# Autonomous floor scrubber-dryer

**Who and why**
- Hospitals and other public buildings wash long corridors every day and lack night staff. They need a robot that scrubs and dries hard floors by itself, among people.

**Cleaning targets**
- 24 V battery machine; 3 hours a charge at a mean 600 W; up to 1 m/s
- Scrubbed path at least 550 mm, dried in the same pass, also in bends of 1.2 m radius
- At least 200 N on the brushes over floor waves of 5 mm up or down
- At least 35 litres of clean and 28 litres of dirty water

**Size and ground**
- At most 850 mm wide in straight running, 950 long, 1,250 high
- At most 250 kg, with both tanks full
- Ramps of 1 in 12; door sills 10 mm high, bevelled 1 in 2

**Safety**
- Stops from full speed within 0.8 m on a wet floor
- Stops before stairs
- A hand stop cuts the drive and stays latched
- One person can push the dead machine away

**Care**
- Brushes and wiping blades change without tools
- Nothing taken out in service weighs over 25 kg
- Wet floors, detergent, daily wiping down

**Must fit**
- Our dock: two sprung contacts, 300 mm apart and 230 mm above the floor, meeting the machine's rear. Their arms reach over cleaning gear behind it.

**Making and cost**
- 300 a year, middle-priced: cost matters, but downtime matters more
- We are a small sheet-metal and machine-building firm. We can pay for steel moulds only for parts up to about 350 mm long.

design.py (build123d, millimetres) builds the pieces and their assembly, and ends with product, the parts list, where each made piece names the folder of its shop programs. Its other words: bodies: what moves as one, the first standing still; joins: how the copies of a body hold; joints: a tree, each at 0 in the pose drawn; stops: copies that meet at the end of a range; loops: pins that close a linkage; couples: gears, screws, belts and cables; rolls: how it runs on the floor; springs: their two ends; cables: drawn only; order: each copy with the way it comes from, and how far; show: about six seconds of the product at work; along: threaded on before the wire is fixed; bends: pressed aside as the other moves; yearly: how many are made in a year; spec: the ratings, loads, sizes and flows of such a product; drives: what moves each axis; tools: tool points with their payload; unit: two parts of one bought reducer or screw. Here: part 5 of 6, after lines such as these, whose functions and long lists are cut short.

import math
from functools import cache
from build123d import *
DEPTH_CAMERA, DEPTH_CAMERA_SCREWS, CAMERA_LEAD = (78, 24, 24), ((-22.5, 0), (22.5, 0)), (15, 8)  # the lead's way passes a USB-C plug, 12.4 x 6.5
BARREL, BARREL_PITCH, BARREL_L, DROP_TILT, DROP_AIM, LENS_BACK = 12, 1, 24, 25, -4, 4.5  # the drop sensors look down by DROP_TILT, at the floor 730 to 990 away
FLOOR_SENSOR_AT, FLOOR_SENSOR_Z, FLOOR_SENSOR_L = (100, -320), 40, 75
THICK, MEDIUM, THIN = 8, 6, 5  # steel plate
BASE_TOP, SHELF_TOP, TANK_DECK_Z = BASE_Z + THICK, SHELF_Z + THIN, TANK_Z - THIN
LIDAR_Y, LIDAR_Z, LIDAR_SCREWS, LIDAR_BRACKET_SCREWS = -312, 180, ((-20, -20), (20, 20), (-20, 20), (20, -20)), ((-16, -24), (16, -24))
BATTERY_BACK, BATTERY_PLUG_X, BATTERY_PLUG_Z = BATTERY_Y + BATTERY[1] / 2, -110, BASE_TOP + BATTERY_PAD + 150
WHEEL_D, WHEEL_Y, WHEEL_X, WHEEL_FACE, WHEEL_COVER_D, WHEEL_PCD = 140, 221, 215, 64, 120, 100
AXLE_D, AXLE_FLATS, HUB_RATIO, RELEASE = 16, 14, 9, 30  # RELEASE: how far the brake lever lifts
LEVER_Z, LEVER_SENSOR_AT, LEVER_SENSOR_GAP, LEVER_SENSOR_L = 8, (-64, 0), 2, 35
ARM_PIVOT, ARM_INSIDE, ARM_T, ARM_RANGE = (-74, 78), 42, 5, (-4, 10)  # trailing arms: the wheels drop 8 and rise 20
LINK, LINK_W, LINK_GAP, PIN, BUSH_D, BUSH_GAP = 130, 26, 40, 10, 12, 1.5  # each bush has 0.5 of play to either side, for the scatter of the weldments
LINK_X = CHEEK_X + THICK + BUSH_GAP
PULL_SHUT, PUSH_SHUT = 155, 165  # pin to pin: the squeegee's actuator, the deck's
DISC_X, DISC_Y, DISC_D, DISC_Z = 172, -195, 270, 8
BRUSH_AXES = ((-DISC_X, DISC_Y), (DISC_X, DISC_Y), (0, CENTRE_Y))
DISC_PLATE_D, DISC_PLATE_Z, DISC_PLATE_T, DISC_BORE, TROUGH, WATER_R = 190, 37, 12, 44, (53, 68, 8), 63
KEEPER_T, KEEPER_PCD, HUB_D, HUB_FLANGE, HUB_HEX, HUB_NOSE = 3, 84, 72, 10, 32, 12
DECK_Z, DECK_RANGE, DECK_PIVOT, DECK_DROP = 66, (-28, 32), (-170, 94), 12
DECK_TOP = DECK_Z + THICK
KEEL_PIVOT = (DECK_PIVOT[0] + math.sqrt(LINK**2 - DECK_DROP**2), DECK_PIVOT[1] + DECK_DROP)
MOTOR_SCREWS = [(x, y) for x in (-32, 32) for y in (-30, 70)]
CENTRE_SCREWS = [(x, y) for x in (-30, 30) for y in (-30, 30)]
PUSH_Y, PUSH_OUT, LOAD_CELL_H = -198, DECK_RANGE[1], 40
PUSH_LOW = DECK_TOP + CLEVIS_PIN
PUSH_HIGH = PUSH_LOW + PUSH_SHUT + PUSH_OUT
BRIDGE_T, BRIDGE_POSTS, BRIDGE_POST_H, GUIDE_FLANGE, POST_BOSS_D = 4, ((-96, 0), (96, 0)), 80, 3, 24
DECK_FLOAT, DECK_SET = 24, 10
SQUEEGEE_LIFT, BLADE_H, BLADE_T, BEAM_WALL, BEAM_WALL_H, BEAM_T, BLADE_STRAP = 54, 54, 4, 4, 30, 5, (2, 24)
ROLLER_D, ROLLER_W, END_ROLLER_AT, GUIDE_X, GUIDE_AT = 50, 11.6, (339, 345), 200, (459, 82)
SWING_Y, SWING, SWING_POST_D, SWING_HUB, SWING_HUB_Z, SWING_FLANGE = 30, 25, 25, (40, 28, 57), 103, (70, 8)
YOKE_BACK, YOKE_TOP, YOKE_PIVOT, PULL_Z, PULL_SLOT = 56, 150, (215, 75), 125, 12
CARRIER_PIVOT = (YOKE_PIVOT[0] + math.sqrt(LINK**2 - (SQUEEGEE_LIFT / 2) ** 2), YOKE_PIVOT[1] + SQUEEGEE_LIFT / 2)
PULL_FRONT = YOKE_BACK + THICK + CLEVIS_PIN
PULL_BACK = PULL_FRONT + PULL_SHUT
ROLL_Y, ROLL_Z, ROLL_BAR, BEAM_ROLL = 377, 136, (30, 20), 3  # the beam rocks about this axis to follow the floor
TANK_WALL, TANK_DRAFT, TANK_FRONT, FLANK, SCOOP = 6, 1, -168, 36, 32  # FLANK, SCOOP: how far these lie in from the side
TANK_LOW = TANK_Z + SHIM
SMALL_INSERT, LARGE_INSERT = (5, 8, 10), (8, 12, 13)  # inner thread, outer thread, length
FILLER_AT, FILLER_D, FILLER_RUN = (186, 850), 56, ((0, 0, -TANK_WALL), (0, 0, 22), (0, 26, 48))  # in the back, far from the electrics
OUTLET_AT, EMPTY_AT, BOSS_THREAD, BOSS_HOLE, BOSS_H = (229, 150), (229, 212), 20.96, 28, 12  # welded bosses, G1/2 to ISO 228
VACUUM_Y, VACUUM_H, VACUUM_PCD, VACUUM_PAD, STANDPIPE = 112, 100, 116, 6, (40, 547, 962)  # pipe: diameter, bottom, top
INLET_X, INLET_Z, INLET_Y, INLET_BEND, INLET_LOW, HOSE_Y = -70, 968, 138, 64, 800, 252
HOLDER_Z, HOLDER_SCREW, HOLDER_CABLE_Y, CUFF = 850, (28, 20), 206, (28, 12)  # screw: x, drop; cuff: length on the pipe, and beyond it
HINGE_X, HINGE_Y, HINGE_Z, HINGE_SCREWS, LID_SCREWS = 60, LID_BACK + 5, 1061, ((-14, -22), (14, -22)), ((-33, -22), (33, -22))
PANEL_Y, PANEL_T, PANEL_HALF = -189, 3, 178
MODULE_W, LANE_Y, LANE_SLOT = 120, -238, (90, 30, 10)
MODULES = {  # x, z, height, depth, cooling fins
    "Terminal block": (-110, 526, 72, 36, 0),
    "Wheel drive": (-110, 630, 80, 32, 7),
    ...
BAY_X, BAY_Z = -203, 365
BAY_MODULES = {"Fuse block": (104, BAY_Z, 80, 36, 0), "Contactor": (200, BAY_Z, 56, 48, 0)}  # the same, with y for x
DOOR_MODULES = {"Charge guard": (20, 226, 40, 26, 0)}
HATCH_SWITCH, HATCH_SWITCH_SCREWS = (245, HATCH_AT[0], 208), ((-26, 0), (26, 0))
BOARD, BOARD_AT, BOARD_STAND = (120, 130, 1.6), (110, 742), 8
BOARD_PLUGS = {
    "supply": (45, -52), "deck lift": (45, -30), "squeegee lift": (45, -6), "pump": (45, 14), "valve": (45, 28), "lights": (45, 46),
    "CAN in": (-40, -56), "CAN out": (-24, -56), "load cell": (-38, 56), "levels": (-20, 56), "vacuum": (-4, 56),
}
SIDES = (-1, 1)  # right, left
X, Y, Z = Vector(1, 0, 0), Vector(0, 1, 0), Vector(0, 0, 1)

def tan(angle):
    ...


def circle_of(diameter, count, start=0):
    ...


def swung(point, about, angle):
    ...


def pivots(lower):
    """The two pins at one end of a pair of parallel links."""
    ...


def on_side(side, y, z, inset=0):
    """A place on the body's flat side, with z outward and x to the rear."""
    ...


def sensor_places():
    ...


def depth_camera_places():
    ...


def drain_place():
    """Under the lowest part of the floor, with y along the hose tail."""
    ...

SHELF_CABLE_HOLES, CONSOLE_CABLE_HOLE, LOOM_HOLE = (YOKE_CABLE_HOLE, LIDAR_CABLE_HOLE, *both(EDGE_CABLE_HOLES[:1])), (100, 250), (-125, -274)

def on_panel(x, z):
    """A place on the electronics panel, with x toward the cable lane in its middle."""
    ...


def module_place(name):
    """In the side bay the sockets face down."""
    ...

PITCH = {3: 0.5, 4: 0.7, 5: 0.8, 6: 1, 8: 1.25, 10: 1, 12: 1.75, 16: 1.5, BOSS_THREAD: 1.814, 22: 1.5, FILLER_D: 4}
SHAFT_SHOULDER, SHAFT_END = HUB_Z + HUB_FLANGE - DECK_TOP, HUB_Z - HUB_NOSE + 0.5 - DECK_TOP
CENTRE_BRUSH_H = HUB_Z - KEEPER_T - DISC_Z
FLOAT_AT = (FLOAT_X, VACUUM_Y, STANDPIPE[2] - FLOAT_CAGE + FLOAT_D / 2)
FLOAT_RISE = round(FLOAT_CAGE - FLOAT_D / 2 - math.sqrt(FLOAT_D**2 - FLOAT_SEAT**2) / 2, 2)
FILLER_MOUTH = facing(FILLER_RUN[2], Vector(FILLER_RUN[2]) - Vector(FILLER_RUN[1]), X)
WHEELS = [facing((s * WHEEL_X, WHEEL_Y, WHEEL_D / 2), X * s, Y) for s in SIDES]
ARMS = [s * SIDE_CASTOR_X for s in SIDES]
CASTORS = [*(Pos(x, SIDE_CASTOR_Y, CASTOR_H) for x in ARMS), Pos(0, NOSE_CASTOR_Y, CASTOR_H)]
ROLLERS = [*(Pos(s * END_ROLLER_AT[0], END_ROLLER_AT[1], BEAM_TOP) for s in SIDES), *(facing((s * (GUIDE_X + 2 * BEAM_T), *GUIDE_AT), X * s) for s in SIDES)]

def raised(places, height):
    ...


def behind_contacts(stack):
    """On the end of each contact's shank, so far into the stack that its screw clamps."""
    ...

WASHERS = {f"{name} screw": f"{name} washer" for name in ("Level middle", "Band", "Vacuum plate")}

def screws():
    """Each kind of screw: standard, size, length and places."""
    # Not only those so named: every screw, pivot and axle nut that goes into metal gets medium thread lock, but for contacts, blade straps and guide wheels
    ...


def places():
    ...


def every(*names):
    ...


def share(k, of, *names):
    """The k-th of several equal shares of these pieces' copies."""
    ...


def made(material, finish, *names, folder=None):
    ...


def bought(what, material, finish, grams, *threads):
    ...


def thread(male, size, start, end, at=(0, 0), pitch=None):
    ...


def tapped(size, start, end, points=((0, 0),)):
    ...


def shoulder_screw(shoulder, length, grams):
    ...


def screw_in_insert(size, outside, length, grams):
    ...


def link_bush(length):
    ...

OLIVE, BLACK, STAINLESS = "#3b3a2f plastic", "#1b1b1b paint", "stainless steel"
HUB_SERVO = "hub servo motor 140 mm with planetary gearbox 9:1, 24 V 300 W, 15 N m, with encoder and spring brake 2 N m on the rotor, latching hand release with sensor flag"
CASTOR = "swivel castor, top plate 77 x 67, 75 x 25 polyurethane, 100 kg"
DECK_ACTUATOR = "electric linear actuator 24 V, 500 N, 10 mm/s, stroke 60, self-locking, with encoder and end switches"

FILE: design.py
SQUEEGEE_ACTUATOR = "electric linear actuator 24 V, 500 N, 10 mm/s, stroke 25, slotted eye, self-locking, with encoder and end switches"
BRUSH_MOTOR = "brushless helical gear motor 24 V 150 W, 16:1, 180 rpm, 6 N m, with Hall encoder"
CENTRE_MOTOR = "brushless worm gear motor 24 V 60 W, 10:1, 300 rpm, 1.2 N m, with Hall encoder"
LIDAR, HINGE = "2D lidar scanner 12 V 3 W, 25 m, with switchable fields and two tested field outputs", "torque hinge with unequal leaves and a stop at 90 degrees, 2.5 N m, for M5"
SHUT_OFF = "ball float shut-off with return head, foam guard and socket for 40 mm pipe"

PIECES = {
    **made("ABS", "#cfcfca paint", "Shield"),
    **made("ABS", "#2a2a2a plastic", "Band", "Wing tongue", "Hatch frame", "Band spacer"),
    **made("ABS", OLIVE, "Surround", "Cap", "Bumper", "Left skirt", "Right skirt", "Side panel", "Rear door"),
    **made("HDPE", OLIVE, "Clean tank", "Lid"),
    **made("HDPE", "grey plastic", "Recovery tank"),
    **made("ABS", OLIVE, "Left side cover", "Right side cover", "Console"),
    **made("PA6-GF30", OLIVE, "Left handle end", "Right handle end"),
    **made("ABS", "#3c3c3c plastic", "Camera housing"),
    **made("acrylic", "white plastic", "Side light", "Front light"),
    **made("PC", "black plastic", "Level insert", "Level foot"),
    **made("PA12", "#3b3a2f paint", "Oval bezel", "Corner bezel"),
    **made("acrylic", "#1d1c16 plastic", "Corner window"),
    **made("PVC", "grey plastic", "Standpipe"),
    **made("PP", "black plastic", "Disc plate", "Basket", "Tank shim", "Pocket shim"),
    **made("acetal (POM)", "#d8d8d4 plastic", "Squeegee roller", "Battery pad"),
    **made("rubber NR", "#c4484c plastic", "Rear blade", "Front blade"),
    **made("rubber EPDM", "black rubber", "Vacuum pad"),
    **made("mild steel S235", BLACK, "Base plate", "Keel", "Nose plate", "Shelf", "Tank deck", "Post", "Cover rail", "Side stay", "Slot wall", "Wheel bracket", "Castor lug", "Spring spigot", "Castor arm", "Deck plate", "Deck lug"),
    **made("mild steel S235", BLACK, "Arm cheek", "Fuse plate", "Switch plate", "Slot rib", "Post boss", "Stop channel"),
    **made("mild steel S235", "zinc steel", "Lidar bracket", "Bridge", "Battery strap", "Electronics panel", "Console plate", "Swing hub", "Yoke plate", "Yoke back", "Yoke cheek", "Lift crank", "Carrier cheek", "Carrier plate"),
    **made("mild steel S235", "zinc steel", "Spring lug", "Roll bar", "Roll lug", "Crank link", "Vacuum plate"),
    **made("mild steel S235", "zinc steel", "Deck link", "Squeegee link", folder="link"),
    **made("mild steel S235", "#3b3a2f paint", "Hatch"),
    **made("stainless steel 304", STAINLESS, "Beam top", "Beam rear wall", "Beam front wall", "Rear strap", "Front strap", "Guide lug", "Guide slider", "Spigot", "Suction pipe", "Pipe holder", "Basket cradle", "Lid grip", "Swing post", "Handle bar"),
    **made("stainless steel 430", STAINLESS, "Disc keeper"),
    **made("spring steel", "zinc steel", "Castor spring"),
    **made("stainless steel 304", STAINLESS, "Deck spring", "Splash guard"),
    **made("aluminium 5052-H32", "aluminium", "Bumper bracket", "Shield bracket", "Nose bracket", "Cap bracket", "Camera bracket"),
    **made("aluminium 5052-H32", "aluminium", "Skirt bracket", "Surround bracket", folder="skirt_bracket"),
    **made("aluminium 5052-H32", "#d4d4d0 paint", "Wheel cover"),
    **made("aluminium 6061-T6", "aluminium", "Clevis", "Crank clevis", "Disc hub", "Hub pilot", "Spring guide"),
    **made("brass C360", "nickel", "Charging contact"),
    **made("brass C360", "brass", "Bridge bush"),
    **made("FR4", "green", "Controller board"),
    **{name: {"bought": f"{standard} M{size}x{length}", "material": "stainless steel 304", "finish": "blackened steel"} for name, (standard, size, length, _) in screws().items()},
    "Wheel stator": bought(HUB_SERVO, "steel", "steel", 1200, thread(True, AXLE_D, -6, -24)),
    "Wheel drum": bought(HUB_SERVO, "aluminium", BLACK, 510, *tapped(3, WHEEL_FACE, WHEEL_FACE - 8, circle_of(WHEEL_PCD, 6, 30))),
    "Tyre": bought(HUB_SERVO, "rubber", "black rubber", 240),
    "Wheel bearing": bought(HUB_SERVO, "steel", "steel", 120),
    "Wheel rotor": bought(HUB_SERVO, "steel", "steel", 450),
    "Wheel reducer": bought(HUB_SERVO, "steel", "steel", 380),
    "Brake lever": bought(HUB_SERVO, "steel", "red paint", 68),
    "Wheel brake": bought(HUB_SERVO, "steel", "zinc steel", 450),
    "Wheel encoder": bought(HUB_SERVO, "FR4", "green", 20),
    "Axle nut": {"bought": "ISO4035 M16x1.5"},
    **dict.fromkeys(("Lever sensor nut", "Floor sensor nut"), {"bought": "ISO4035 M12x1", "material": "stainless steel 304", "finish": STAINLESS}),
    "Door module nut": {"bought": "ISO10511 M3"},
    **dict.fromkeys(WASHERS.values(), bought("thick washer DIN 7349 M5, 15 x 2, A2", "stainless steel 304", "blackened steel", 2.4)),
    "Tank washer": bought("thick washer DIN 6340 M8, 23 x 4, A2", "stainless steel 304", STAINLESS, 11),
    "Castor nut": bought("hexagon weld nut DIN 929 M8, plain steel", "mild steel S235", BLACK, 6, *tapped(8, 0, 6.5)),
    "Knob nut": bought("hexagon weld nut DIN 929 M8, A2", "stainless steel 304", STAINLESS, 6, *tapped(8, 0, 6.5)),
    **dict.fromkeys(("Cradle nut", "Guard nut"), bought("hexagon weld nut DIN 929 M5, A2", "stainless steel 304", STAINLESS, 2, *tapped(5, 0, 4))),
    "Castor plate": bought(CASTOR, "zinc steel", "zinc steel", 153),
    "Castor fork": bought(CASTOR, "zinc steel", "zinc steel", 194),
    "Castor wheel": bought(CASTOR, "rubber", "grey plastic", 87),
    **dict.fromkeys(("Deck link bush", "Squeegee link bush", "Roll bush"), link_bush(9)),
    "Arm bush": link_bush(7),
    "Static wire": bought("anti-static drag wire 3 x 172, stainless rope with M5 stud", "stainless steel 304", STAINLESS, 12, thread(True, 5, 0, -7)),
    **dict.fromkeys(("Arm pivot", "Keel pivot", "Deck pivot", "Yoke pivot", "Carrier pivot", "Roll pin", "Yoke spring pin"), shoulder_screw(10, 10, 21)),
    "Clevis pin": shoulder_screw(10, 30, 33),
    "Roller axle": bought("shoulder screw 6 x 12 with short thread M5 x 5, A2", "stainless steel 304", STAINLESS, 6, thread(True, 5, 0, -BEAM_T)),
    "Frame spring pin": shoulder_screw(10, 16, 25),
    "Swing bush": bought("flanged plain bush 25 x 28 x 16.5, flange 35, plastic", "acetal (POM)", "grey plastic", 3),
    "Deck actuator case": bought(DECK_ACTUATOR, "aluminium", "aluminium", 620),
    "Deck actuator rod": bought(DECK_ACTUATOR, "steel", "chrome", 200),
    "Squeegee actuator case": bought(SQUEEGEE_ACTUATOR, "aluminium", "aluminium", 620),
    "Squeegee actuator rod": bought(SQUEEGEE_ACTUATOR, "steel", "chrome", 200),
    "Load cell": bought("tension and compression load cell 1 kN, M8", "stainless steel", STAINLESS, 210, *tapped(8, 0, 13), *tapped(8, LOAD_CELL_H, 15)),
    "Bridge post": shoulder_screw(10, BRIDGE_POST_H, 64),
    "Swing stop": bought("rubber stop buffer 25 x 18, M6 stud", "rubber NR", "black rubber", 17, thread(True, 6, 0, -6)),
    **dict.fromkeys(("Arm stop", "Battery stop"), bought("rubber stop buffer 20 x 30, M6 stud", "rubber NR", "black rubber", 16, thread(True, 6, 0, -6))),
    "Centring spring": bought("extension spring with eyes 3 x 24, free length 126, 2.6 N/mm, stainless", "stainless steel 304", STAINLESS, 110),
    "Brush motor": bought(BRUSH_MOTOR, "aluminium", "aluminium", 3400, *tapped(6, 0, 14, MOTOR_SCREWS)),
    "Brush shaft": bought(BRUSH_MOTOR, "stainless steel", STAINLESS, 150, *tapped(6, SHAFT_END, SHAFT_END + 16)),
    "Centre motor": bought(CENTRE_MOTOR, "aluminium", "aluminium", 850, *tapped(6, 0, 14, CENTRE_SCREWS)),
    "Centre shaft": bought(CENTRE_MOTOR, "stainless steel", STAINLESS, 150, *tapped(6, SHAFT_END, SHAFT_END + 16)),
    "Centre brush": bought("tufted brush 140 mm, flared nylon bristles on a tapped backing", "PA6", "#1c1c1e plastic", 210, *tapped(4, CENTRE_BRUSH_H, CENTRE_BRUSH_H - 22, circle_of(KEEPER_PCD, 3))),
    "Key": bought("parallel key DIN 6885 A 5 x 5 x 18, stainless", "stainless steel 304", STAINLESS, 3),
    "Hub magnet": {"bought": "MAGNET 12x4"},
    "Hatch magnet": {"bought": "MAGNET 8x3"},
    "Clinch nut": {"bought": "CLINCH M5"},
    "Contact washer": bought("washer DIN 440 6.6 x 22 x 2, brass", "brass", "brass", 6),
    "Contact cushion": bought("rubber washer 14 x 22 x 2.5, EPDM", "rubber EPDM", "black rubber", 1),
    "Ring terminal": bought("ring terminal DIN 46234 6-2.5, tinned copper", "copper", "nickel", 1.5),
    "Contact spring washer": bought("spring washer DIN 127 B 6, A2", "stainless steel 304", STAINLESS, 1),
    "Yoke washer": bought("shaft end washer 9 x 36 x 3, A2", "stainless steel 304", STAINLESS, 22),
    "Bristle ring": bought("tufted brush ring 270 mm, flared nylon bristles on a tapped backing", "PA6", "#1c1c1e plastic", 420, *tapped(4, DISC_PLATE_Z - DISC_Z, DISC_PLATE_Z - DISC_Z - 10, circle_of(KEEPER_PCD, 3))),
    "Nozzle": bought("metering nozzle M10x1, orifice 1.2 mm, with 0.07 bar check valve and 8 mm hose tail, brass", "brass", "brass", 31, thread(True, 10, 0, -9)),
    "Star knob": bought("star knob 40, M8x16 stud, DIN 6336", "PA6", "black plastic", 28, thread(True, 8, 0, -16)),
    **dict.fromkeys(("Rear strap screw", "Front strap screw"), bought("knurled thumb screw DIN 653 M4x10, A2", "stainless steel 304", STAINLESS, 6, thread(True, 4, 0, -10))),
    **dict.fromkeys(("Tank insert", "Recovery insert", "Lid insert"), screw_in_insert(*SMALL_INSERT, 2.5)),
    "Console insert": bought("knurled heat-set insert M5 x 14, closed end, brass", "brass", "brass", 4, *tapped(5, 0, -12.5)),
    "Tank foot insert": screw_in_insert(*LARGE_INSERT, 7),
    "Level tube": bought("level sight tube 18 mm with two push-in elbows", "PVC", "#8c8c8c plastic", 80),
    "Level switch": bought("float level switch 24 V, push-in", "PP", "white plastic", 20),
    "Low level switch": bought("float level switch 24 V, G1/2, with its seal", "PP", "white plastic", 20, thread(True, BOSS_THREAD, 0, -14)),
    "Tank boss": bought("spin-weld tank boss G1/2, HDPE", "HDPE", "black plastic", 10, *tapped(BOSS_THREAD, BOSS_H, -TANK_WALL)),
    "Drain elbow": bought("weld-on tank elbow with 32 mm hose tail, HDPE", "HDPE", "black plastic", 28),
    "Filler neck": bought("weld-on filler neck 56 mm, 45 degrees, HDPE", "HDPE", "black plastic", 36,
                          thread(True, FILLER_D, 0, 0) | {"from": list(FILLER_MOUTH.position), "to": list((FILLER_MOUTH * Pos(0, 0, -16)).position)}),
    "Filler cap": bought("vented screw cap 56 mm with liner", "PP", "blue plastic", 20, *tapped(FILLER_D, -14, 0)),
    "Cradle washer": {"bought": "NYLON M5"},
    "Outlet valve": bought("tank outlet G1/2 with seal, ball valve and strainer, 8 mm hose tail", "PP", "grey plastic", 140, thread(True, BOSS_THREAD, 0, 14)),
    "Pump": bought("diaphragm water pump 24 V 30 W, 2 l/min", "PP", "black plastic", 650),
    "Water valve": bought("solenoid water valve 24 V 5 W, shut at rest, two outlets", "brass", "brass", 280),
    "Vacuum motor": bought("brushless bypass vacuum motor 24 V 300 W, 17 kPa, with its driver", "aluminium", "zinc steel", 2200, *tapped(5, 0, 12, circle_of(VACUUM_PCD, 3, 90))),
    "Silencer": bought("foam-lined exhaust silencer 36 mm with tail pipe", "PP", "black plastic", 160),
    "Float cage": bought(SHUT_OFF, "PVC", "white plastic", 110),
    "Float ball": bought(SHUT_OFF, "PP", "red plastic", 12),
    "Standpipe grommet": bought("tank seal grommet for 40 mm pipe, EPDM", "rubber EPDM", "black rubber", 8),
    "Pipe grommet": bought("tank seal grommet for 32 mm pipe, EPDM", "rubber EPDM", "black rubber", 7),
    "Port grommet": bought("tank seal grommet for 18 mm pipe, EPDM", "rubber EPDM", "black rubber", 4),

    **dict.fromkeys(("Small cable grommet", "Holder grommet"), bought("push-in rubber cable grommet for a 20 mm hole", "rubber EPDM", "black rubber", 3)),
    "Hose cuff": bought("push-on cuff for 32 mm suction hose, EPDM", "rubber EPDM", "black rubber", 25),
    "Large cable grommet": bought("push-in rubber cable grommet for a 30 mm hole", "rubber EPDM", "black rubber", 6),
    "Lane grommet": bought("oblong rubber cable grommet 90 x 30", "rubber EPDM", "black rubber", 5),
    "Lid gasket": bought("push-on edge seal with sponge bead, for 8 mm, EPDM, joined to a ring", "rubber EPDM", "black rubber", 90),
    "Drain hose": bought("drain hose 38 x 800 with cuff and cap, EPDM", "rubber EPDM", "black rubber", 360),
    "Hose clip": bought("worm-drive hose clip 25 to 40, DIN 3017", "stainless steel 304", STAINLESS, 14),
    "Cuff clip": bought("worm-drive hose clip 32 to 50, DIN 3017", "stainless steel 304", STAINLESS, 15),
    "Guard seal": bought("push-on edge seal with sponge bead, for 2 mm, EPDM, 375 long", "rubber EPDM", "black rubber", 35),
    "Hinge fixed leaf": bought(HINGE, "stainless steel", BLACK, 55, *({"male": False, "d": 5, "pitch": PITCH[5], "from": [u, 5, v], "to": [u, 1, v]} for u, v in HINGE_SCREWS)),
    "Hinge lid leaf": bought(HINGE, "stainless steel", BLACK, 48),
    "Battery": bought("LiFePO4 battery 25.6 V 100 Ah, IP65, with protection board, thermistor, main fuse and a switched charge port", "ABS", "#2b3440 plastic", 22000),
    "Strap foam": bought("self-adhesive foam tape 30 x 3, 320 long, EPDM", "foam", "black rubber", 5),
    "Contactor": bought("main contactor 24 V 100 A with suppressed coil and mirror contact", "PBT-GF30", "black plastic", 520),
    "Wheel drive": bought("dual servo driver 24 V, 2 x 30 A peak, CANopen, with brake outputs, two-channel safe torque off and safe brake control", "aluminium", BLACK, 480),
    "Brush drive": bought("three-channel brushless driver 24 V, 3 x 15 A, CAN", "aluminium", BLACK, 420),
    "Navigation computer": bought("fanless navigation computer 12 V 30 W with inertial unit", "aluminium", "aluminium", 950),
    "Fuse block": bought("fused distribution block 32 V 100 A, two buses of 4 ways and a return bar", "PBT-GF30", "black plastic", 300),
    "Terminal block": bought("covered terminal block, 16 ways, 32 V 40 A", "PA6", "grey plastic", 220),
    "Main switch": bought("battery isolator switch 48 V 100 A, flange mount", "PA6", "red plastic", 130, *tapped(4, 0, -10, HATCH_SWITCH_SCREWS)),
    "Charging socket": bought("keyed charging socket, two poles, 48 V 50 A, flange mount", "PA6", "black plastic", 90, *tapped(4, 0, -10, HATCH_SWITCH_SCREWS)),
    "Safety relay": bought("two-channel safety relay 24 V with manual reset and contactor monitoring", "PA6", "yellow plastic", 240),
    "Field controller": bought("configurable safety controller 24 V 3 W, 16 inputs, two safe outputs with automatic restart", "PA6", "yellow plastic", 260),
    "Precharge unit": bought("timed precharge relay 24 V with 10 ohm resistor", "aluminium", "aluminium", 110),
    "Charge guard": bought("sealed two-input ideal diode 60 V 30 A, with a 20 A fuse in each input", "aluminium", BLACK, 190),
    "Converter": bought("isolated dc converter 24 V to 12 V and 5 V, 100 W", "aluminium", "aluminium", 380),
    "Standoff": bought("hexagon standoff M3 x 8, male to female, brass", "brass", "nickel", 2, thread(True, 3, 0, -5), *tapped(3, BOARD_STAND, 2)),
    "Lidar": bought(LIDAR, "aluminium", "black plastic", 150, *tapped(3, 0, 7, LIDAR_SCREWS)),
    "Lidar window": bought(LIDAR, "PC", "chrome", 30),
    "Depth camera": bought("depth camera 5 V 2 W, USB 3", "aluminium", "black plastic", 70, *tapped(3, -DEPTH_CAMERA[2], 9 - DEPTH_CAMERA[2], DEPTH_CAMERA_SCREWS)),
    "Side camera": bought("short range depth camera 5 V 1.5 W, USB", "PC", "black plastic", 35),
    **dict.fromkeys(("Colour camera", "Docking camera"), bought("wide angle colour camera 5 V 1 W with bezel", "PC", "#77776f plastic", 20)),
    **dict.fromkeys(("Ultrasonic sensor", "Rear ultrasonic sensor"), bought("sealed ultrasonic sensor 5 V", "PC", "#9a9a96 plastic", 12)),
    **dict.fromkeys(("Nose range sensor", "Corner range sensor", "Rear range sensor"), bought("sealed infrared time-of-flight drop sensor 24 V, 2 m, taught window, 12 mm barrel", "PC", "#77776f plastic", 5)),
    "Floor sensor": bought("sealed diffuse optical sensor 24 V, M12x1 x 75, 100 mm, light on", "stainless steel", STAINLESS, 35, thread(True, BARREL, -20, -FLOOR_SENSOR_L, pitch=BARREL_PITCH)),
    "Lever sensor": bought("sealed inductive sensor 24 V, M12x1 x 35, 4 mm, normally open", "stainless steel", STAINLESS, 18, thread(True, BARREL, 0, -LEVER_SENSOR_L, pitch=BARREL_PITCH)),
    "Antenna dome": bought("wireless and cellular antenna dome 44 mm", "ABS", "chrome", 40),
    "Screen": bought("sealed touch screen 6 inch, 12 V 4 W", "glass", "black plastic", 210),
    "Stop button": bought("emergency stop button 22 mm, 40 mm head, twist release, 2 NC, short body", "PA6", "red plastic", 45, thread(True, 22, 0, -12)),
    "Key switch": bought("key switch 22 mm, 24 V 10 A, off, on and spring-return reset", "PA6", "chrome", 35, thread(True, 22, 0, -12)),
    "Switch nut": bought("panel nut M22 x 1.5, nylon", "PA6", "black plastic", 2, *tapped(22, 0, 5)),
    "Safety edge": bought("pressure-sensitive rubber safety edge, two channels", "rubber EPDM", "#33332f plastic", 260),
    "Side LED strip": bought("self-adhesive LED strip 24 V 1 W, 204 mm", "FR4", "white plastic", 4),
    "Front LED strip": bought("self-adhesive LED strip 24 V 1.2 W, 238 mm", "FR4", "white plastic", 5),
}

HANDS, CASTOR_NAMES = ("right", "left"), ("right castor", "left castor", "nose castor")
LIFTS, BRUSH_NAMES = ("deck", "squeegee"), ("right disc", "left disc", "centre disc")
BRUSH_MOTORS = [list(pair) for pair in zip(every("Brush motor", "Centre motor"), every("Brush shaft", "Centre shaft"))]
BRUSH_HEADS = [*(share(k, 2, "Bristle ring", "Disc plate") for k in range(2)), every("Centre brush")]
LINKS = [f"{hand} {level}" for hand in HANDS for level in ("lower", "upper")]
ROLLER_NAMES = [f"{hand} {kind}" for kind in ("end roller", "guide wheel") for hand in HANDS]
FRAME_WELDS = (("Base plate", ("Keel", "Post", "Wheel bracket", "Castor lug", "Switch plate", "Stop channel")), ("Nose plate", ("Keel",)), ("Shelf", ("Keel", "Slot wall", "Post boss")), ("Tank deck", ("Post",)))
CABLE_GROMMETS = ("Small cable grommet", "Large cable grommet", "Lane grommet")
BEAM_PARTS = ("Beam rear wall", "Beam front wall", "Guide lug", "Knob nut")
CLEVIS_SETS = list(zip(every("Clevis", "Crank clevis"), every("Clevis screw"), every("Clevis pin")))
SQUEEGEE_LINKS = [link for pair in zip(every("Crank link"), every("Squeegee link")) for link in pair]

BODIES = {
    "frame": ["Base plate-1"],
    **{f"{hand} wheel": share(k, 2, "Wheel drum", "Wheel reducer", "Tyre", "Wheel cover", "Wheel cover screw") for k, hand in enumerate(HANDS)},
    **{f"{hand} {name.lower()}": share(k, 2, name) for k, hand in enumerate(HANDS) for name in ("Wheel rotor", "Brake lever")},
    **{f"{hand} castor arm": [*share(k, 2, "Castor arm", "Arm cheek", "Arm bush"), *share(k, 3, "Castor plate", "Castor nut", "Castor screw, thread lock"), f"Spring spigot-{k + 1}"] for k, hand in enumerate(HANDS)},
    **{f"{name} {part}": [f"Castor {part}-{k + 1}"] for k, name in enumerate(CASTOR_NAMES) for part in ("fork", "wheel")},
    **{f"{name} deck link": share(k, 4, "Deck link", "Deck link bush") for k, name in enumerate(LINKS)},
    "deck": [*every("Deck plate", "Deck lug", "Deck pivot", "Brush motor", "Centre motor", "Brush motor screw", "Nozzle"), *CLEVIS_SETS[0]],
    "bridge": [*every("Bridge", "Bridge bush", "Load cell", "Load cell screw"), *CLEVIS_SETS[1]],
    **{f"{name} actuator {part}": [f"{name.title()} actuator {part}-1"] for name in LIFTS for part in ("case", "rod")},
    **{name: [BRUSH_MOTORS[k][1], *BRUSH_HEADS[k], *share(k, 3, "Key", "Disc hub", "Hub magnet", "Hub pilot", "Hub screw, thread lock", "Disc keeper", "Disc screw")] for k, name in enumerate(BRUSH_NAMES)},
    "yoke": [*every("Swing hub", "Swing bush", "Yoke plate", "Yoke back", "Yoke cheek", "Spring lug", "Yoke spring pin", "Yoke pivot"), *CLEVIS_SETS[2]],
    "lift crank": [*every("Lift crank", "Crank link"), *(copy for k in (0, 2) for copy in share(k, 4, "Squeegee link bush")), *CLEVIS_SETS[3]],
    **{f"{LINKS[k]} squeegee link": [SQUEEGEE_LINKS[k], *share(k, 4, "Squeegee link bush")] for k in (1, 3)},
    "carrier": every("Roll bar", "Carrier cheek", "Carrier pivot", "Roll pin"),
    "squeegee": ["Hose cuff-2", "Cuff clip-2", *every("Spigot", "Carrier plate", "Roll lug", "Roll bush", "Star knob", "Beam top", *BEAM_PARTS, "Guide slider", "Guide screw", "Roller axle"),
                 *every("Rear blade", "Front blade", "Rear strap", "Front strap", "Rear strap screw", "Front strap screw")],
    **{name: [f"Squeegee roller-{k + 1}"] for k, name in enumerate(ROLLER_NAMES)},
    "float": every("Float ball"),
    "lid": every("Lid", "Lid insert", "Lid grip", "Grip screw", "Hinge lid leaf", "Lid screw"),
}


def joined(how, first, copies):
    return [[first, copy, how] for copy in copies]


def each_to(how, holder, name):
    """Joins each copy of the holder to its share of the other piece's copies."""
    holders = every(holder)
    return [join for k, copy in enumerate(holders) for join in joined(how, copy, share(k, len(holders), name))]


JOINS = [
    # MIG fillet welds on the steel; TIG on the stainless beam
    *(join for holder, names in FRAME_WELDS for join in joined("weld", f"{holder}-1", every(*names))),
    *joined("weld", "Base plate-1", ["Spring spigot-3", "Spring spigot-4", "Cover rail-3"]),
    *joined("weld", "Tank deck-1", ["Cover rail-1", "Cover rail-2", "Cover rail-4"]),
    *joined("weld", "Shelf-1", ["Post-1", "Post-3"]),
    *([f"Castor arm-{k}", f"Spring spigot-{k}", "weld"] for k in (1, 2)),
    *(join for k, holder in enumerate(every("Castor arm", "Nose plate")) for join in joined("weld", holder, share(k, 3, "Castor nut"))),
    *([f"Post-{2 * k}", f"Side stay-{k}", "weld"] for k in (1, 2)),
    *each_to("weld", "Deck plate", "Deck lug"),
    *each_to("weld", "Castor arm", "Arm cheek"),
    *joined("weld", "Fuse plate-1", ["Post-1", "Post-2"]),
    *each_to("weld", "Slot wall", "Slot rib"),
    *each_to("weld", "Swing hub", "Yoke plate"),
    *(join for copy in every("Yoke plate", "Yoke back") for join in joined("weld", copy, every("Yoke cheek"))),
    *each_to("weld", "Lift crank", "Crank link"),
    *each_to("weld", "Yoke cheek", "Spring lug"),
    *each_to("weld", "Roll bar", "Carrier cheek"),
    *each_to("weld", "Carrier plate", "Roll lug"),
    *each_to("weld", "Basket cradle", "Cradle nut"),
    *each_to("weld", "Splash guard", "Guard nut"),
    *joined("weld", "Beam top-1", ["Spigot-1", *every(*BEAM_PARTS)]),
    # Bushes are drawn as they sit; their press fit is in the bought part's oversize
    # The console's inserts are melted into their bosses with a hot tip, not pressed cold
    *each_to("press", "Arm cheek", "Arm bush"),
    *each_to("press", "Bridge", "Bridge bush"),
    *each_to("press", "Roll lug", "Roll bush"),
    *each_to("press", "Deck link", "Deck link bush"),
    *(join for k, link in enumerate(SQUEEGEE_LINKS) for join in joined("press", link, share(k, 4, "Squeegee link bush"))),
    *each_to("press", "Swing hub", "Swing bush"),
    *([f"{holder}-1", grommet, "press"] for holder, grommet in zip(["Base plate"] * 2 + ["Shelf"] * 4 + ["Nose plate"] + ["Shelf"] * 4 + ["Tank deck"] * 4, every(*CABLE_GROMMETS))),
    *joined("press", "Clean tank-1", every("Port grommet")[:-1]),
    *joined("press", "Recovery tank-1", ["Port grommet-5", "Pipe grommet-1", "Standpipe grommet-1", "Lid gasket-1"]),
    *([grommet, fitting, "press"] for grommet, fitting in zip(every("Port grommet"), sorted(every("Level tube") * 2) + every("Level switch"))),
    *joined("press", "Standpipe-1", every("Standpipe grommet")),
    ["Vacuum motor-1", "Standpipe grommet-2", "press"],
    ["Standpipe-1", "Float cage-1", "glue"],
    ["Drain elbow-1", "Drain hose-1", "press"],
    ["Hose clip-1", "Drain hose-1", "clamp"],
    *each_to("clamp", "Cuff clip", "Hose cuff"),
    ["Splash guard-1", "Guard seal-1", "press"],
    *joined("press", "Suction pipe-1", [*every("Pipe grommet"), "Hose cuff-1"]),
    *joined("press", "Pipe holder-1", ["Pipe grommet-2", *every("Holder grommet")]),
    ["Spigot-1", "Hose cuff-2", "press"],
    *joined("press", "Console-1", every("Console insert")),
    *([bracket, nut, "press"] for bracket, nut in zip(every("Surround bracket", "Nose bracket"), every("Clinch nut"))),
    ["Pocket shim-1", "Clean tank-1", "rests"],
    ["Recovery tank-1", "Pocket shim-1", "rests"],
    ["Basket-1", "Basket cradle-1", "rests"],
    # The polyethylene fittings are spin or hot-plate welded on
    *joined("weld", "Clean tank-1", every("Tank boss", "Filler neck")),
    ["Recovery tank-1", "Drain elbow-1", "weld"],
    # Methacrylate adhesive on the formed covers. Sensors, screen and camera housing lie on a sealant bead that is cut to change them
    *joined("glue", "Band-1", every("Shield", "Shield bracket", "Band spacer", "Side light", "Front light")),
    *each_to("glue", "Side light", "Side LED strip"),
    *each_to("glue", "Front light", "Front LED strip"),
    *joined("glue", "Shield-1", every("Camera housing", "Colour camera", "Ultrasonic sensor")),
    *joined("glue", "Surround-1", every("Surround bracket", "Nose bracket", "Wing tongue", "Corner bezel") + ["Oval bezel-1"]),
    *([holder, sensor, "glue"] for holder, sensor in zip(every("Oval bezel", "Corner bezel"), every("Nose range sensor", "Rear range sensor", "Corner range sensor"))),
    *each_to("glue", "Corner bezel", "Corner window"),
    *joined("glue", "Cap-1", every("Cap bracket", "Antenna dome")),
    *joined("glue", "Rear door-1", every("Docking camera", "Rear ultrasonic sensor") + every("Oval bezel")[1:]),
    *joined("glue", "Bumper-1", every("Bumper bracket", "Safety edge")),
    *(join for k, hand in enumerate(HANDS) for join in joined("glue", f"{hand.title()} skirt-1", share(k, 2, "Skirt bracket", "Hatch frame"))),
    *([f"{hand.title()} side cover-1", f"Side camera-{k + 1}", "glue"] for k, hand in enumerate(HANDS)),
    *each_to("glue", "Hatch frame", "Hatch magnet"),
    *each_to("glue", "Disc hub", "Hub magnet"),
    ["Console-1", "Screen-1", "glue"],
    ["Battery strap-1", "Strap foam-1", "glue"],
    *each_to("magnet", "Hatch", "Hatch magnet"),
    *each_to("magnet", "Disc keeper", "Hub magnet"),
]


def hinge(name, on, moves, at, axis, *limits, **more):
    return {"name": name, "type": "hinge", "on": on, "moves": moves, "at": list(at), "axis": list(axis), **({"range": list(limits)} if limits else {}), **more}


def slide(name, unit, at, axis, *limits, **more):
    return {"name": name, "type": "slide", "on": f"{unit} case", "moves": f"{unit} rod", "at": list(at), "axis": list(axis), "range": list(limits), **more}


def pin(first, second, at):
    return {"between": [first, second], "at": list(at), "axis": list(X)}


def link_pin(lower, k):
    return [SIDES[k // 2] * (LINK_X + THICK / 2), *pivots(lower)[k % 2]]


def pull_stroke(drop):
    """How far the squeegee's actuator runs out to lower it by so much."""
    angle = math.degrees(math.asin(SQUEEGEE_LIFT / 2 / LINK) + math.asin((drop - SQUEEGEE_LIFT / 2) / LINK))
    return round(math.dist(swung((PULL_BACK, PULL_Z), YOKE_PIVOT, -angle), (PULL_FRONT, PULL_Z)) - PULL_SHUT, 2)


JOINTS = [
    *(hinge(f"{hand} wheel", "frame", f"{hand} wheel", wheel.position, X) for hand, wheel in zip(HANDS, raised(WHEELS, 38))),
    *(hinge(f"{hand} wheel rotor", "frame", f"{hand} wheel rotor", wheel.position, X) for hand, wheel in zip(HANDS, raised(WHEELS, 12))),
    *(hinge(f"{HANDS[k]} brake release", "frame", f"{HANDS[k]} brake lever", wheel.position, X, 0, RELEASE, holds_by=share(k, 2, "Wheel stator", "Brake lever")) for k, wheel in enumerate(raised(WHEELS, 10))),
    *(hinge(f"{hand} castor arm", "frame", f"{hand} castor arm", (x, *ARM_PIVOT), X, *ARM_RANGE) for hand, x in zip(HANDS, ARMS)),
    *(hinge(f"{name} swivel", on, f"{name} fork", castor.position, Z) for name, on, castor in zip(CASTOR_NAMES, ("right castor arm", "left castor arm", "frame"), CASTORS)),
    *(hinge(f"{name} wheel", f"{name} fork", f"{name} wheel", wheel.position, X) for name, wheel in zip(CASTOR_NAMES, places()["Castor wheel"])),
    {"name": "deck float", "type": "slide", "on": "frame", "moves": "bridge", "at": [0, PUSH_Y, SHELF_TOP], "axis": list(Z), "range": [0, DECK_FLOAT], "after": {"deck lift": -DISC_Z}},
    hinge("deck actuator tilt", "bridge", "deck actuator case", (0, PUSH_Y, PUSH_HIGH), X),
    # The whole stroke; with the brushes on the floor, its last 20 raise the bridge and follow the bristles' wear
    slide("deck lift", "deck actuator", (0, PUSH_Y, PUSH_LOW), Z, *DECK_RANGE, after={"deck float": 0}),
    *(hinge(f"{name} deck link", "frame", f"{name} deck link", link_pin(KEEL_PIVOT, k), X) for k, name in enumerate(LINKS)),
    hinge("deck level", f"{LINKS[0]} deck link", "deck", link_pin(DECK_PIVOT, 0), X),
    *(hinge(name, "deck", name, (*axis, DECK_TOP), Z) for name, axis in zip(BRUSH_NAMES, BRUSH_AXES)),
    hinge("squeegee swing", "frame", "yoke", (0, SWING_Y, PULL_Z), Z, -SWING, SWING),
    hinge("squeegee actuator tilt", "yoke", "squeegee actuator case", (0, PULL_FRONT, PULL_Z), X),
    # The range ends with the blades bent and the guide wheels on the floor; the rest of the 25 stroke puts the pin in the middle of the slotted eye, where the squeegee floats by 20 either way
    slide("squeegee lift", "squeegee actuator", (0, PULL_BACK, PULL_Z), Y, 0, pull_stroke(GUIDE_AT[1] - ROLLER_D / 2)),
    hinge("lift crank", "yoke", "lift crank", (0, *YOKE_PIVOT), X),
    *(hinge(f"{LINKS[k]} squeegee link", "yoke", f"{LINKS[k]} squeegee link", link_pin(YOKE_PIVOT, k), X) for k in (1, 3)),
    hinge("squeegee level", "lift crank", "carrier", (0, *CARRIER_PIVOT), X),
    hinge("squeegee roll", "carrier", "squeegee", (0, ROLL_Y, ROLL_Z), Y, -BEAM_ROLL, BEAM_ROLL),
    *(hinge(name, "squeegee", name, place.position, Plane(place).z_dir) for name, place in zip(ROLLER_NAMES, ROLLERS)),
    {"name": "float", "type": "slide", "on": "frame", "moves": "float", "at": list(FLOAT_AT), "axis": list(Z), "range": [0, FLOAT_RISE], "holds_by": "load"},
    hinge("lid", "frame", "lid", (0, HINGE_Y, HINGE_Z), -X, 0, 90, holds_by=["Hinge fixed leaf-1", "Hinge lid leaf-1"]),
]

LOOPS = [
    *(pin(f"{LINKS[k]} deck link", "deck", link_pin(DECK_PIVOT, k)) for k in (1, 2, 3)),
    pin("deck actuator rod", "deck", (0, PUSH_Y, PUSH_LOW)),
    *(pin(f"{LINKS[k]} squeegee link", "carrier", link_pin(CARRIER_PIVOT, k)) for k in (1, 3)),
    pin("squeegee actuator rod", "lift crank", (0, PULL_BACK, PULL_Z)),  # a pin at the end of a slot, along which it slides when the squeegee floats on the floor
]


def copies_of(names):
    return [copy for name in names for copy in (every(name) if name in places() else [name])]


def put(way, travel, *names):
    """One step for each piece or copy named."""
    return [{"put": copies_of([name]), "from": list(way), "travel": travel} for name in names]


def together(way, travel, *names):
    return [{"put": copies_of(names), "from": list(way), "travel": travel}]


def fit(*names, travel=45, side=1):
    """Each copy comes in along its own z, from that side."""
    steps = {}
    for copy in copies_of(names):
        name, _, number = copy.rpartition("-")
        way = Plane(places()[name][int(number) - 1]).z_dir * side
        steps.setdefault((name, *(round(v, 5) for v in way)), []).append(copy)
    return [{"put": copies, "from": way, "travel": travel} for (_, *way), copies in steps.items()]


def one_by_one(name, travel=45):
    return [step for copy in every(name) for step in fit(copy, travel=travel)]


def aside(name, first, steps):
    return [{"group": name, "steps": [{"put": copies_of([first])}, *steps]}]


def group(name, first, steps, way, travel):
    """Built aside, then put in as one."""
    return aside(name, first, steps) + put(way, travel, f"@{name}")


def link_group(kind, k, links):
    return group(f"{LINKS[k]} {kind.lower()}", links[k], fit(*share(k, 4, f"{kind} bush")), X * SIDES[k // 2], 40)


def castor_steps(k):
    return together(-Z, 60, *share(k, 3, "Castor plate", "Castor fork", "Castor wheel")) + fit(*share(k, 3, "Castor screw, thread lock"))


def frame_steps():
    steps = [{"put": ["Base plate-1"]}] + put(-Z, 120, "Castor lug", "Spring spigot-3", "Spring spigot-4", "Wheel bracket", "Stop channel", "Keel", "Nose plate") + put(Z, 50, "Post", "Switch plate") + put(-X, 40, "Fuse plate")
    steps += fit(*share(2, 3, "Castor nut")) + put(-X, 30, "Side stay-1") + put(X, 30, "Side stay-2")
    steps += put(-Y, 250, "Shelf", "Post boss", "Slot wall", "Slot rib") + put(Z, 50, "Tank deck")
    return steps + put(-X, 30, "Cover rail-1") + put(X, 30, "Cover rail-2") + put(Y, 30, "Cover rail-3", "Cover rail-4") + fit(*CABLE_GROMMETS, travel=20)


def deck_steps():
    strut = fit("Clevis-2", "Clevis screw-2") + together(-Z, 40, "Deck actuator case", "Deck actuator rod") + fit("Clevis pin-2")
    steps = group("bridge", "Bridge", fit("Bridge bush"), -Y, 200) + fit("Deck spring", "Spring guide", travel=55) + fit("Bridge post", travel=95)
    steps += group("deck strut", "Load cell", strut, -Z, 320) + fit("Load cell screw")
    deck = put(Z, 30, "Deck lug") + fit("Clevis-1", "Clevis screw-1") + together(Z, 50, *BRUSH_MOTORS[2]) + fit(*share(2, 3, "Brush motor screw"))
    steps += group("deck", "Deck plate", deck, -Z, 100) + fit("Clevis pin-1")
    for k in range(4):
        steps += link_group("Deck link", k, every("Deck link"))
    steps += fit("Keel pivot", "Deck pivot")
    for k, side in enumerate(SIDES):
        steps += [{"put": BRUSH_MOTORS[k], "path": [[0, 0, 40], [side * 180, 0, 0]]}] + fit(*share(k, 3, "Brush motor screw"))
    for k, name in enumerate(BRUSH_NAMES):
        steps += put(X, 8, f"Key-{k + 1}") + group(f"{name} hub", f"Disc hub-{k + 1}", together(-Z, 20, *share(k, 3, "Hub magnet")), -Z, 40)
    return steps + put(-Z, 20, "Hub pilot") + fit("Hub screw, thread lock", "Nozzle")


def running_gear_steps():
    steps = castor_steps(2)
    for k, side in enumerate(SIDES):
        arm = put(-X, 20, f"Arm cheek-{2 * k + 1}") + put(X, 20, f"Arm cheek-{2 * k + 2}") + put(Z, 80, f"Spring spigot-{k + 1}") + fit(*share(k, 3, "Castor nut"), travel=80)
        arm += fit(*share(k, 2, "Arm bush"), travel=15) + castor_steps(k) + put(Z, 80, f"Castor spring-{k + 1}")
        steps += group(f"{HANDS[k]} castor", f"Castor arm-{k + 1}", arm, -Z, 80) + fit(*share(k, 2, "Arm pivot"))
        steps += together(X * side, 60, *share(k, 2, "Wheel stator", "Wheel rotor", "Wheel reducer", "Wheel drum", "Tyre", "Wheel bearing", "Wheel brake", "Brake lever", "Wheel encoder"))
    return steps + fit("Arm stop", "Static wire", "Axle nut", "Wheel cover", "Wheel cover screw") + fit("Lever sensor", travel=20, side=-1) + fit("Lever sensor nut", "Floor sensor", "Floor sensor nut", travel=25)


def yoke_steps():
    yoke = put(-Z, 30, "Yoke plate-1") + put(Z, 30, "Yoke plate-2") + put(-X, 30, "Yoke cheek-1") + put(X, 30, "Yoke cheek-2") + put(Z, 60, "Yoke back")
    yoke += put(-X, 30, "Spring lug-1") + put(X, 30, "Spring lug-2") + fit("Swing bush", "Clevis-3", "Clevis screw-3", "Centring spring", "Yoke spring pin")
    crank = put(-X, 30, "Crank link-1") + put(X, 30, "Crank link-2") + fit(*share(0, 4, "Squeegee link bush"), *share(2, 4, "Squeegee link bush"), "Crank clevis", "Clevis screw-4")
    steps = put(-Z, 30, "Swing post") + fit("Swing post screw", "Swing stop") + group("yoke", "Swing hub", yoke, -Z, 80) + fit("Yoke washer", "Yoke screw", "Frame spring pin")
    steps += together(Y, 160, "Squeegee actuator case", "Squeegee actuator rod") + fit("Clevis pin-3", travel=80) + group("crank", "Lift crank", crank, Y, 80) + fit("Clevis pin-4")
    carrier = put(-X, 30, "Carrier cheek-1") + put(X, 30, "Carrier cheek-2") + group("rocker", "Carrier plate", put(Z, 30, "Roll lug") + fit("Roll bush", travel=12), -Z, 60) + fit("Roll pin")
    steps += group("carrier", "Roll bar", carrier, Y, 60) + link_group("Squeegee link", 1, SQUEEGEE_LINKS) + link_group("Squeegee link", 3, SQUEEGEE_LINKS)
    return steps + fit("Yoke pivot", "Carrier pivot")


def water_steps():
    clean = fit("Tank insert", "Tank foot insert", "Tank boss", "Filler neck", *every("Port grommet")[:-1], "Level insert", "Level foot", "Level insert screw", "Level middle washer", "Level middle screw")
    clean += fit("Level tube", "Low level switch", "Filler cap")
    dirty = fit("Recovery insert") + put(-Plane(drain_place()).z_dir, 30, "Drain elbow") + fit("Standpipe grommet-1", "Pipe grommet-1", "Port grommet-5", "Level switch")
    dirty += aside("cradle", "Basket cradle", fit("Cradle nut", travel=20))
    dirty += [{"put": ["@cradle"], "path": [[0, -55, 0], [0, 0, 120]]}] + fit("Cradle washer", "Cradle screw") + put(Z, 470, "Standpipe") + together(Z, 150, "Float cage", "Float ball")
    dirty += put(Y, 130, "Suction pipe") + aside("holder", "Pipe holder", fit("Pipe grommet-2", "Holder grommet"))
    dirty += [{"put": ["@holder"], "path": [[0, 0, INLET_LOW - HOLDER_Z - 6], [0, 130, 0]]}] + fit("Holder screw", "Hose cuff-1", "Cuff clip-1")
    dirty += group("drain", "Drain hose", put(-Plane(drain_place()).y_dir, 25, "Hose clip"), Plane(drain_place()).y_dir, 130) + fit("Lid gasket") + put(Z, 180, "Basket")
    steps = put(-Y, 240, "Pump", "Water valve") + one_by_one("Pump screw, thread lock", 70) + put(Z, 20, "Tank shim")
    steps += group("clean tank", "Clean tank", clean, Z, 150) + fit("Tank washer", "Tank screw") + [{"put": every("Outlet valve"), "path": [[0, 0, -35], [120, 0, 0]]}]
    steps += put(Z, 480, "Pocket shim") + group("recovery tank", "Recovery tank", dirty, Z, 480)
    steps += group("guard", "Splash guard", fit("Guard nut", travel=20) + fit("Guard seal"), Z, 60) + fit("Guard screw", "Tank tie screw")
    steps += aside("vacuum unit", "Vacuum plate", fit("Vacuum pad") + put(Z, 100, "Vacuum motor") + fit("Vacuum motor screw", "Standpipe grommet-2"))
    return steps + [{"put": ["@vacuum unit"], "path": [[0, 0, -150], [0, 330, 0]]}] + fit("Vacuum plate washer", "Vacuum plate screw") + put(Y, 120, "Silencer") + fit("Silencer screw", travel=20)


def electrics_steps():
    steps = group("lidar", "Lidar bracket", together(Z, 30, "Lidar", "Lidar window") + fit("Lidar screw"), -Y, 100) + fit("Lidar bracket screw")
    steps += group("electronics", "Electronics panel", fit(*MODULES, "Module screw, thread lock", "Standoff", "Controller board", "Board screw"), -Y, 200) + fit("Panel foot screw", "Panel top screw")
    steps += put(-X, 60, *BAY_MODULES) + fit("Bay module screw, thread lock")
    steps += [{"put": every(name), "path": [[-40 * s, 0, 0], [0, -90, 0], [160 * s, 0, 0]]} for s, name in zip(SIDES, ("Main switch", "Charging socket"))] + fit("Switch screw")
    steps += group("strap", "Battery strap", fit("Strap foam", travel=220), X, 500) + put(Z, 20, "Battery pad") + fit("Pad screw")
    return steps + put(Y, 420, "Battery") + one_by_one("Battery strap screw, thread lock") + fit("Battery stop", travel=20)


def cover_steps():
    shield = fit("Depth camera-1") + group("floor camera", "Camera bracket", fit("Depth camera-2", *share(1, 2, "Camera screw")), -Plane(depth_camera_places()[1]).z_dir, 40)
    shield += fit(*share(0, 2, "Camera screw"), "Colour camera", "Ultrasonic sensor") + put(-Y, 50, "Camera housing")
    face = put(-Y, 30, "Front light") + put(Y, 20, "Front LED strip", "Shield bracket") + put(X, 20, "Band spacer-1") + put(-X, 20, "Band spacer-2") + group("shield", "Shield", shield, -Y, 300)
    nose = put(Y, 20, "Nose bracket") + put(X, 20, "Surround bracket-1", "Wing tongue-1") + put(-X, 20, "Surround bracket-2", "Wing tongue-2") + fit("Clinch nut", "Oval bezel-1", "Corner bezel", "Corner window")
    nose += fit("Nose range sensor", "Corner range sensor", travel=20, side=-1)
    steps = group("face", "Band", face, -Y, 320) + fit("Shield screw") + group("nose", "Surround", nose, -Y, 440) + one_by_one("Surround screw") + fit("Band washer", "Band screw")
    steps += group("bumper", "Bumper", put(Y, 30, "Bumper bracket") + put(-Y, 160, "Safety edge"), -Y, 180) + fit("Bumper screw")
    for k, (hand, side) in enumerate(zip(map(str.title, HANDS), SIDES)):
        steps += group(f"{hand} skirt", f"{hand} skirt", put(X * -side, 20, *share(k, 2, "Skirt bracket", "Hatch frame", "Hatch magnet")), X * side, 60)
        steps += group(f"{hand} light", f"Side light-{k + 1}", put(X * -side, 10, f"Side LED strip-{k + 1}"), X * side, 30)
        steps += group(f"{hand} pod", f"{hand} side cover", fit(f"Side camera-{k + 1}", travel=11), X * side, 60) + put(X * side, 30, *share(k, 2, "Hatch", "Side panel"))
    steps += fit("Skirt screw", "Side panel screw", "Side cover screw", "Side cover long screw")
    door = fit("Charging contact", "Contact cushion", "Contact washer", "Ring terminal", "Contact spring washer", "Contact screw", "Docking camera", "Rear ultrasonic sensor")
    door += fit(*every("Oval bezel")[1:], *DOOR_MODULES, "Door module screw", "Door module nut") + fit("Rear range sensor", travel=20, side=-1)
    return steps + group("door", "Rear door", door, Y, 80) + fit("Door screw")


def top_steps():
    lid = fit("Lid insert", "Lid grip", "Grip screw") + together(Y, 30, "Hinge lid leaf-1", "Hinge fixed leaf-1") + together(Y, 30, "Hinge lid leaf-2", "Hinge fixed leaf-2") + fit("Lid screw")
    steps = group("handle", "Handle bar", put(Y, 80, "Right handle end", "Left handle end"), Y, 90) + fit("Handle screw")
    steps += fit("Console plate", "Console plate screw") + group("cap", "Cap", put(-Z, 100, "Cap bracket") + fit("Antenna dome"), Z, 120) + fit("Cap screw")
    steps += group("lid", "Lid", lid, Z, 80) + fit("Hinge screw")
    return steps + group("console", "Console", fit("Console insert", "Screen", "Stop button", "Key switch", "Switch nut"), Z, 80) + one_by_one("Console screw", 70)


def cleaning_tool_steps():
    beam = put(-Z, 40, "Knob nut", "Beam rear wall", "Beam front wall") + put(Z, 60, "Spigot-1", "Guide lug") + put(-Z, 60, "Rear blade", "Front blade", "Rear strap", "Front strap")
    beam += put(-Z, 40, "Guide slider") + fit("Guide screw", travel=15)
    steps = group("beam", "Beam top", beam + fit("Rear strap screw", "Front strap screw", "Squeegee roller", "Roller axle", travel=25), Y, 120) + fit("Star knob", "Hose cuff-2", "Cuff clip-2")
    for k, (brush, *backing) in enumerate(BRUSH_HEADS):
        steps += group(BRUSH_NAMES[k], brush, fit(*backing, *share(k, 3, "Disc keeper", "Disc screw")), -Z, 30)
    return steps


def cable(diameter, *route, finish="black rubber"):
    """Straight runs with round bends. From a body's name on it is tied to that body, and the bend before the name is a free loop."""
    points, bodies, body = [], [], "frame"
    for item in route:
        if isinstance(item, str):
            body = item
        else:
            points.append(Vector(item))
            bodies.append(body)
    runs = [b - a for a, b in zip(points, points[1:])]
    reach = [0, *(BEND * diameter * tan(a.get_angle(b) / 2) + 1 for a, b in zip(runs, runs[1:])), 0]
    ties = [(bodies[0], points[0], runs[0])]
    for k, (before, after) in enumerate(zip(runs, runs[1:]), 1):
        if bodies[k] != bodies[k + 1]:
            reach[k] = min(before.length - reach[k - 1], after.length - reach[k + 1]) - 2
        ties += [(bodies[k], points[k] - before.normalized() * reach[k], before), (bodies[k + 1], points[k] + after.normalized() * reach[k], after)]
    ties.append((bodies[-1], points[-1], runs[-1]))
    return {"d": diameter, "finish": finish, "through": [[on, list(point), list(way.normalized())] for on, point, way in ties]}


def socket(module, up, out=20, row=0):
    """Out of a module's socket into the lane."""
    x, z, *_ = MODULES[module]
    return [(x - math.copysign(MODULE_W / 2 + 8 + more, x), PANEL_Y - 16 + 4 * row, z + up) for more in (0, out)]


def in_bay(module, *spots):
    """Points beside a module in the side bay, each so far behind and above its middle."""
    return [(BAY_X - 16, BAY_MODULES[module][0] + back, BAY_Z + up) for back, up in spots]


def round_post(aside, up, height):
    """From the battery's plug, behind the right rear post, into the side bay."""
    return [*((BATTERY_PLUG_X + aside, y, BATTERY_PLUG_Z + up) for y in (BATTERY_BACK + 16, 293)), (-BAY_RUN, 293, height)]


def charge_port(aside):
    return [(BATTERY_PLUG_X + aside, BATTERY_BACK + 8, BATTERY_PLUG_Z - drop) for drop in (60, 18)]


def plug(name, along=0):
    """Out of a plug on the controller board."""
    return [(on_panel(*BOARD_AT) * Pos(*BOARD_PLUGS[name], height) * Pos(0, along)).position for height in (BOARD_STAND + BOARD[2] + 2, 54)]


def over_lane(first, second, x):
    """From a socket (module, up) on the left of the panel to one on the right, along the sheet at x and behind the other cables."""
    (start, out), (end, back) = socket(*first, 9, 1.5), socket(*second, 9, 1.5)
    run = [(x, PANEL_Y - 2, z) for z in dict.fromkeys((out[2], back[2]))]
    return [start, out, *run, back, end]


def on_guard(*spots):
    """Points beside the charge guard, each so far toward the right of its middle and above it."""
    return [(module_place("Charge guard") * Pos(right, -up, 16)).position for right, up in spots]


def down(start, x, row, drop=54):
    """On down the lane and through the tank deck; the three rows nest where they turn under it."""
    corner = Vector(start[-1])
    y = LANE_Y + 9 * row
    return [*start, (x, y, corner.Z - (drop if corner.Y > LANE_Y else 4)), (x, y, TRUNK_Z + 9 * row)]


def into(place, *depths):
    """Along a fitting's axis, into its back."""
    return [(place * Pos(0, 0, -depth)).position for depth in depths]


def handed(side, *points):
    return [(side * x, y, z) for x, y, z in points]


BEND, TRUNK_Z, RED, CLEAR_HOSE = 3.6, 426, "red rubber", "#c8d2d6 plastic"
POLES = ((-1, RED), (1, "black rubber"))
LOW_RUN, HIGH_RUN, SENSOR_RUN = TRUNK_Z - 9, TRUNK_Z + 9, TRUNK_Z + 18
BAY_RUN, LOOM_Z, OUTLET_Z = 232, 404, TANK_LOW - BOSS_H - 52
SENSORS, COMPUTER, TERMINALS, FIELDS = sensor_places(), "Navigation computer", "Terminal block", "Field controller"
AXLE_Z, LEVER_SENSOR_Y = WHEEL_D / 2, WHEEL_Y + LEVER_SENSOR_AT[0]
SIDE_CAMERA_WAY = [tuple(on_side(1, y, z, inset).position) for y, z, inset in ((198, 965, 20), (198, 908, 20), (198, 908, -9))]

# Rails
#   battery    25.6 V, 80 A fuse in the pack, 2 x 10 mm2 to the fuse block; the main switch in the plus lead isolates everything
#   charge     29.2 V, 15 A, 2 x 2.5 mm2 from the rear contacts and from the socket to the charge guard, and 2 x 10 mm2 on to the pack's charge port
#              each input has a 20 A fuse and an ideal diode, so neither the pack nor the other input can make it live
#   motor      25.6 V, 65 A from the fuse block's live bus through the contactor to its switched bus; the safety relay holds the coil
#              its ways, each with feed and return: wheel drive 40 A on 6 mm2, brush drive 25 A on 4 mm2, vacuum motor 20 A on 2.5 mm2, controller board 7.5 A on 1 mm2
#              at a reset the precharge unit fills the drives' capacitors through 10 ohm for 0.5 s, and only then feeds the coil
#   control    25.6 V, 7.5 A from the live bus through the key switch to converter, safety relay and field controller: with the key off nothing draws current; turned on past its stop, it resets the relay
#              one loom takes these ways and the contactor's coil and mirror contact from the fuse block to the terminal block on the panel
#   12 V, 5 A and 5 V, 3 A from the converter to the computer, which feeds its sensors; 3.3 V, 1 A made on the controller board
# Loads and inputs; a multi-core cable is drawn as one
#   wheel motors, 14 A (22 A peak), with encoders and spring brakes: wheel drive, one 7 mm hybrid cable each; a lever on each hub frees its brake without power
#   brush motors, 7.5 A (15 A peak), and centre motor, 3 A (6 A peak), with Hall encoders: brush drive, one hybrid cable each
#   vacuum motor, 13 A: its own driver on the motor rail; its speed signal comes from the controller board
#   lift actuators, 1.5 A, with encoders: H bridges on the controller board, one 5 mm cable each
#   pump 1.3 A, water valve 0.2 A, lights 0.15 A: low-side switches on the controller board; it doses in pulses of 1 l/min, which is 0.7 bar at the nozzles
#   load cell and level switches: inputs of the controller board
#   stop button and safety edge: two channels each into the safety relay, which latches; the safety edge is for creeping speed
#     a stop opens both the contactor and the wheel drive's two torque-off inputs: either alone cuts the drive and sets the brakes
#     the contactor's mirror contact lies in the reset loop, so a welded contact bars the reset
#   lidar's stop field, drop, floor and lever sensors: inputs of the field controller, whose two outputs lie in series with the relay's at the torque-off inputs
#     they leave the motor rail up and close by themselves 2 s after all is clear; a raised brake lever or a broken lead keeps them open
#     the stop field reaches 1100 from the lidar at 1 m/s: 64 to the nose, 150 of response, 570 of skid at a wet friction of 0.2, and 316 to spare
#     a longer warning field slows the robot first, and the fields shrink with the speed and turn with the direction; it reverses at 0.2 m/s
#     before a ramp marked on its map it slows to 0.3 m/s, and on the way down the stop field keeps its full 1100
#   lidar, cameras, ultrasonic sensors, antenna, screen and the states of relay and field controller: ports of the computer; CAN joins it to the board and both drives
# Under the tank deck the cables keep 100 from the middle, out of the vacuum motor's way down
CABLES = [
    # supply
    cable(7, *round_post(10, -10, HATCH_SWITCH[2]), (-BAY_RUN, HATCH_SWITCH[1] + 33, HATCH_SWITCH[2]), finish=RED),
    cable(7, *((BAY_X - 16, 168, HATCH_SWITCH[2] + up) for up in (22, 46)), *in_bay("Fuse block", (26, -86), (26, -68)), finish=RED),
    cable(7, *round_post(-10, 8, 245), (-BAY_RUN, 110, 245), *in_bay("Fuse block", (6, -68))),
    *(cable(7, *in_bay("Fuse block", (40, up)), *in_bay("Contactor", (-28, up)), finish=RED) for up in (-20, 20)),

    cable(13, *in_bay("Fuse block", (-40, LOOM_Z - BAY_Z)), (-240, -20, LOOM_Z), (-240, -140, LOOM_Z), (*LOOM_HOLE, LOOM_Z), (*LOOM_HOLE, 530), (LOOM_HOLE[0], PANEL_Y - MODULES[TERMINALS][3], 530)),
    *(cable(4, *((place * Pos(0, -up, 2.5)).position for up in (22, 42)), *on_guard((turn, 46), (turn, 11), (end, 11)), finish=finish)
      for place, (turn, end), (_, finish) in zip(behind_contacts(2), ((132, 68), (-92, -60)), POLES)),
    cable(6, (BAY_RUN, HATCH_SWITCH[1] + 33, HATCH_SWITCH[2]), (BAY_RUN, 289, HATCH_SWITCH[2]), *on_guard((-80, -8), (-60, -8))),
    *(cable(7, *on_guard((68, -5 - 5 * s), (86, -5 - 5 * s)), *charge_port(-8 * s), finish=finish) for s, finish in POLES),
    *(cable(6, *socket(TERMINALS, 30, 42, row), *socket("Wheel drive", -22, 42, row)[::-1], finish=finish) for row, finish in POLES),
    *(cable(5, *socket(TERMINALS, 23, 50, row), *socket("Brush drive", -30, 50, row)[::-1], finish=finish) for row, finish in POLES),
    cable(5, *socket(TERMINALS, -3, 49), (7, -256, 620), (7, -256, 780), *plug("supply")[::-1]),
    cable(3, *socket(TERMINALS, 14, 70), *socket("Safety relay", -14, 14)[::-1]),
    cable(4, *socket(TERMINALS, -10, 56), *socket("Converter", -15, 28)[::-1]),
    cable(3, *socket(TERMINALS, -18, 62), *socket("Safety relay", -8, 22)[::-1]),
    cable(4, socket("Converter", 10)[0], socket(COMPUTER, 20)[0]),
    cable(3, *over_lane((FIELDS, -18), (TERMINALS, 14), 0)),
    cable(4, *over_lane(("Precharge unit", 3), (TERMINALS, -30), 0)),
    # CAN
    cable(3, *socket(COMPUTER, -47), (-10, -243, 815), *plug("CAN in")[::-1]),
    cable(3, *socket("Brush drive", 30), (-10, -243, 780), *plug("CAN out")[::-1]),
    cable(3, *socket("Brush drive", -22, 14), *socket("Wheel drive", 30, 14)[::-1]),
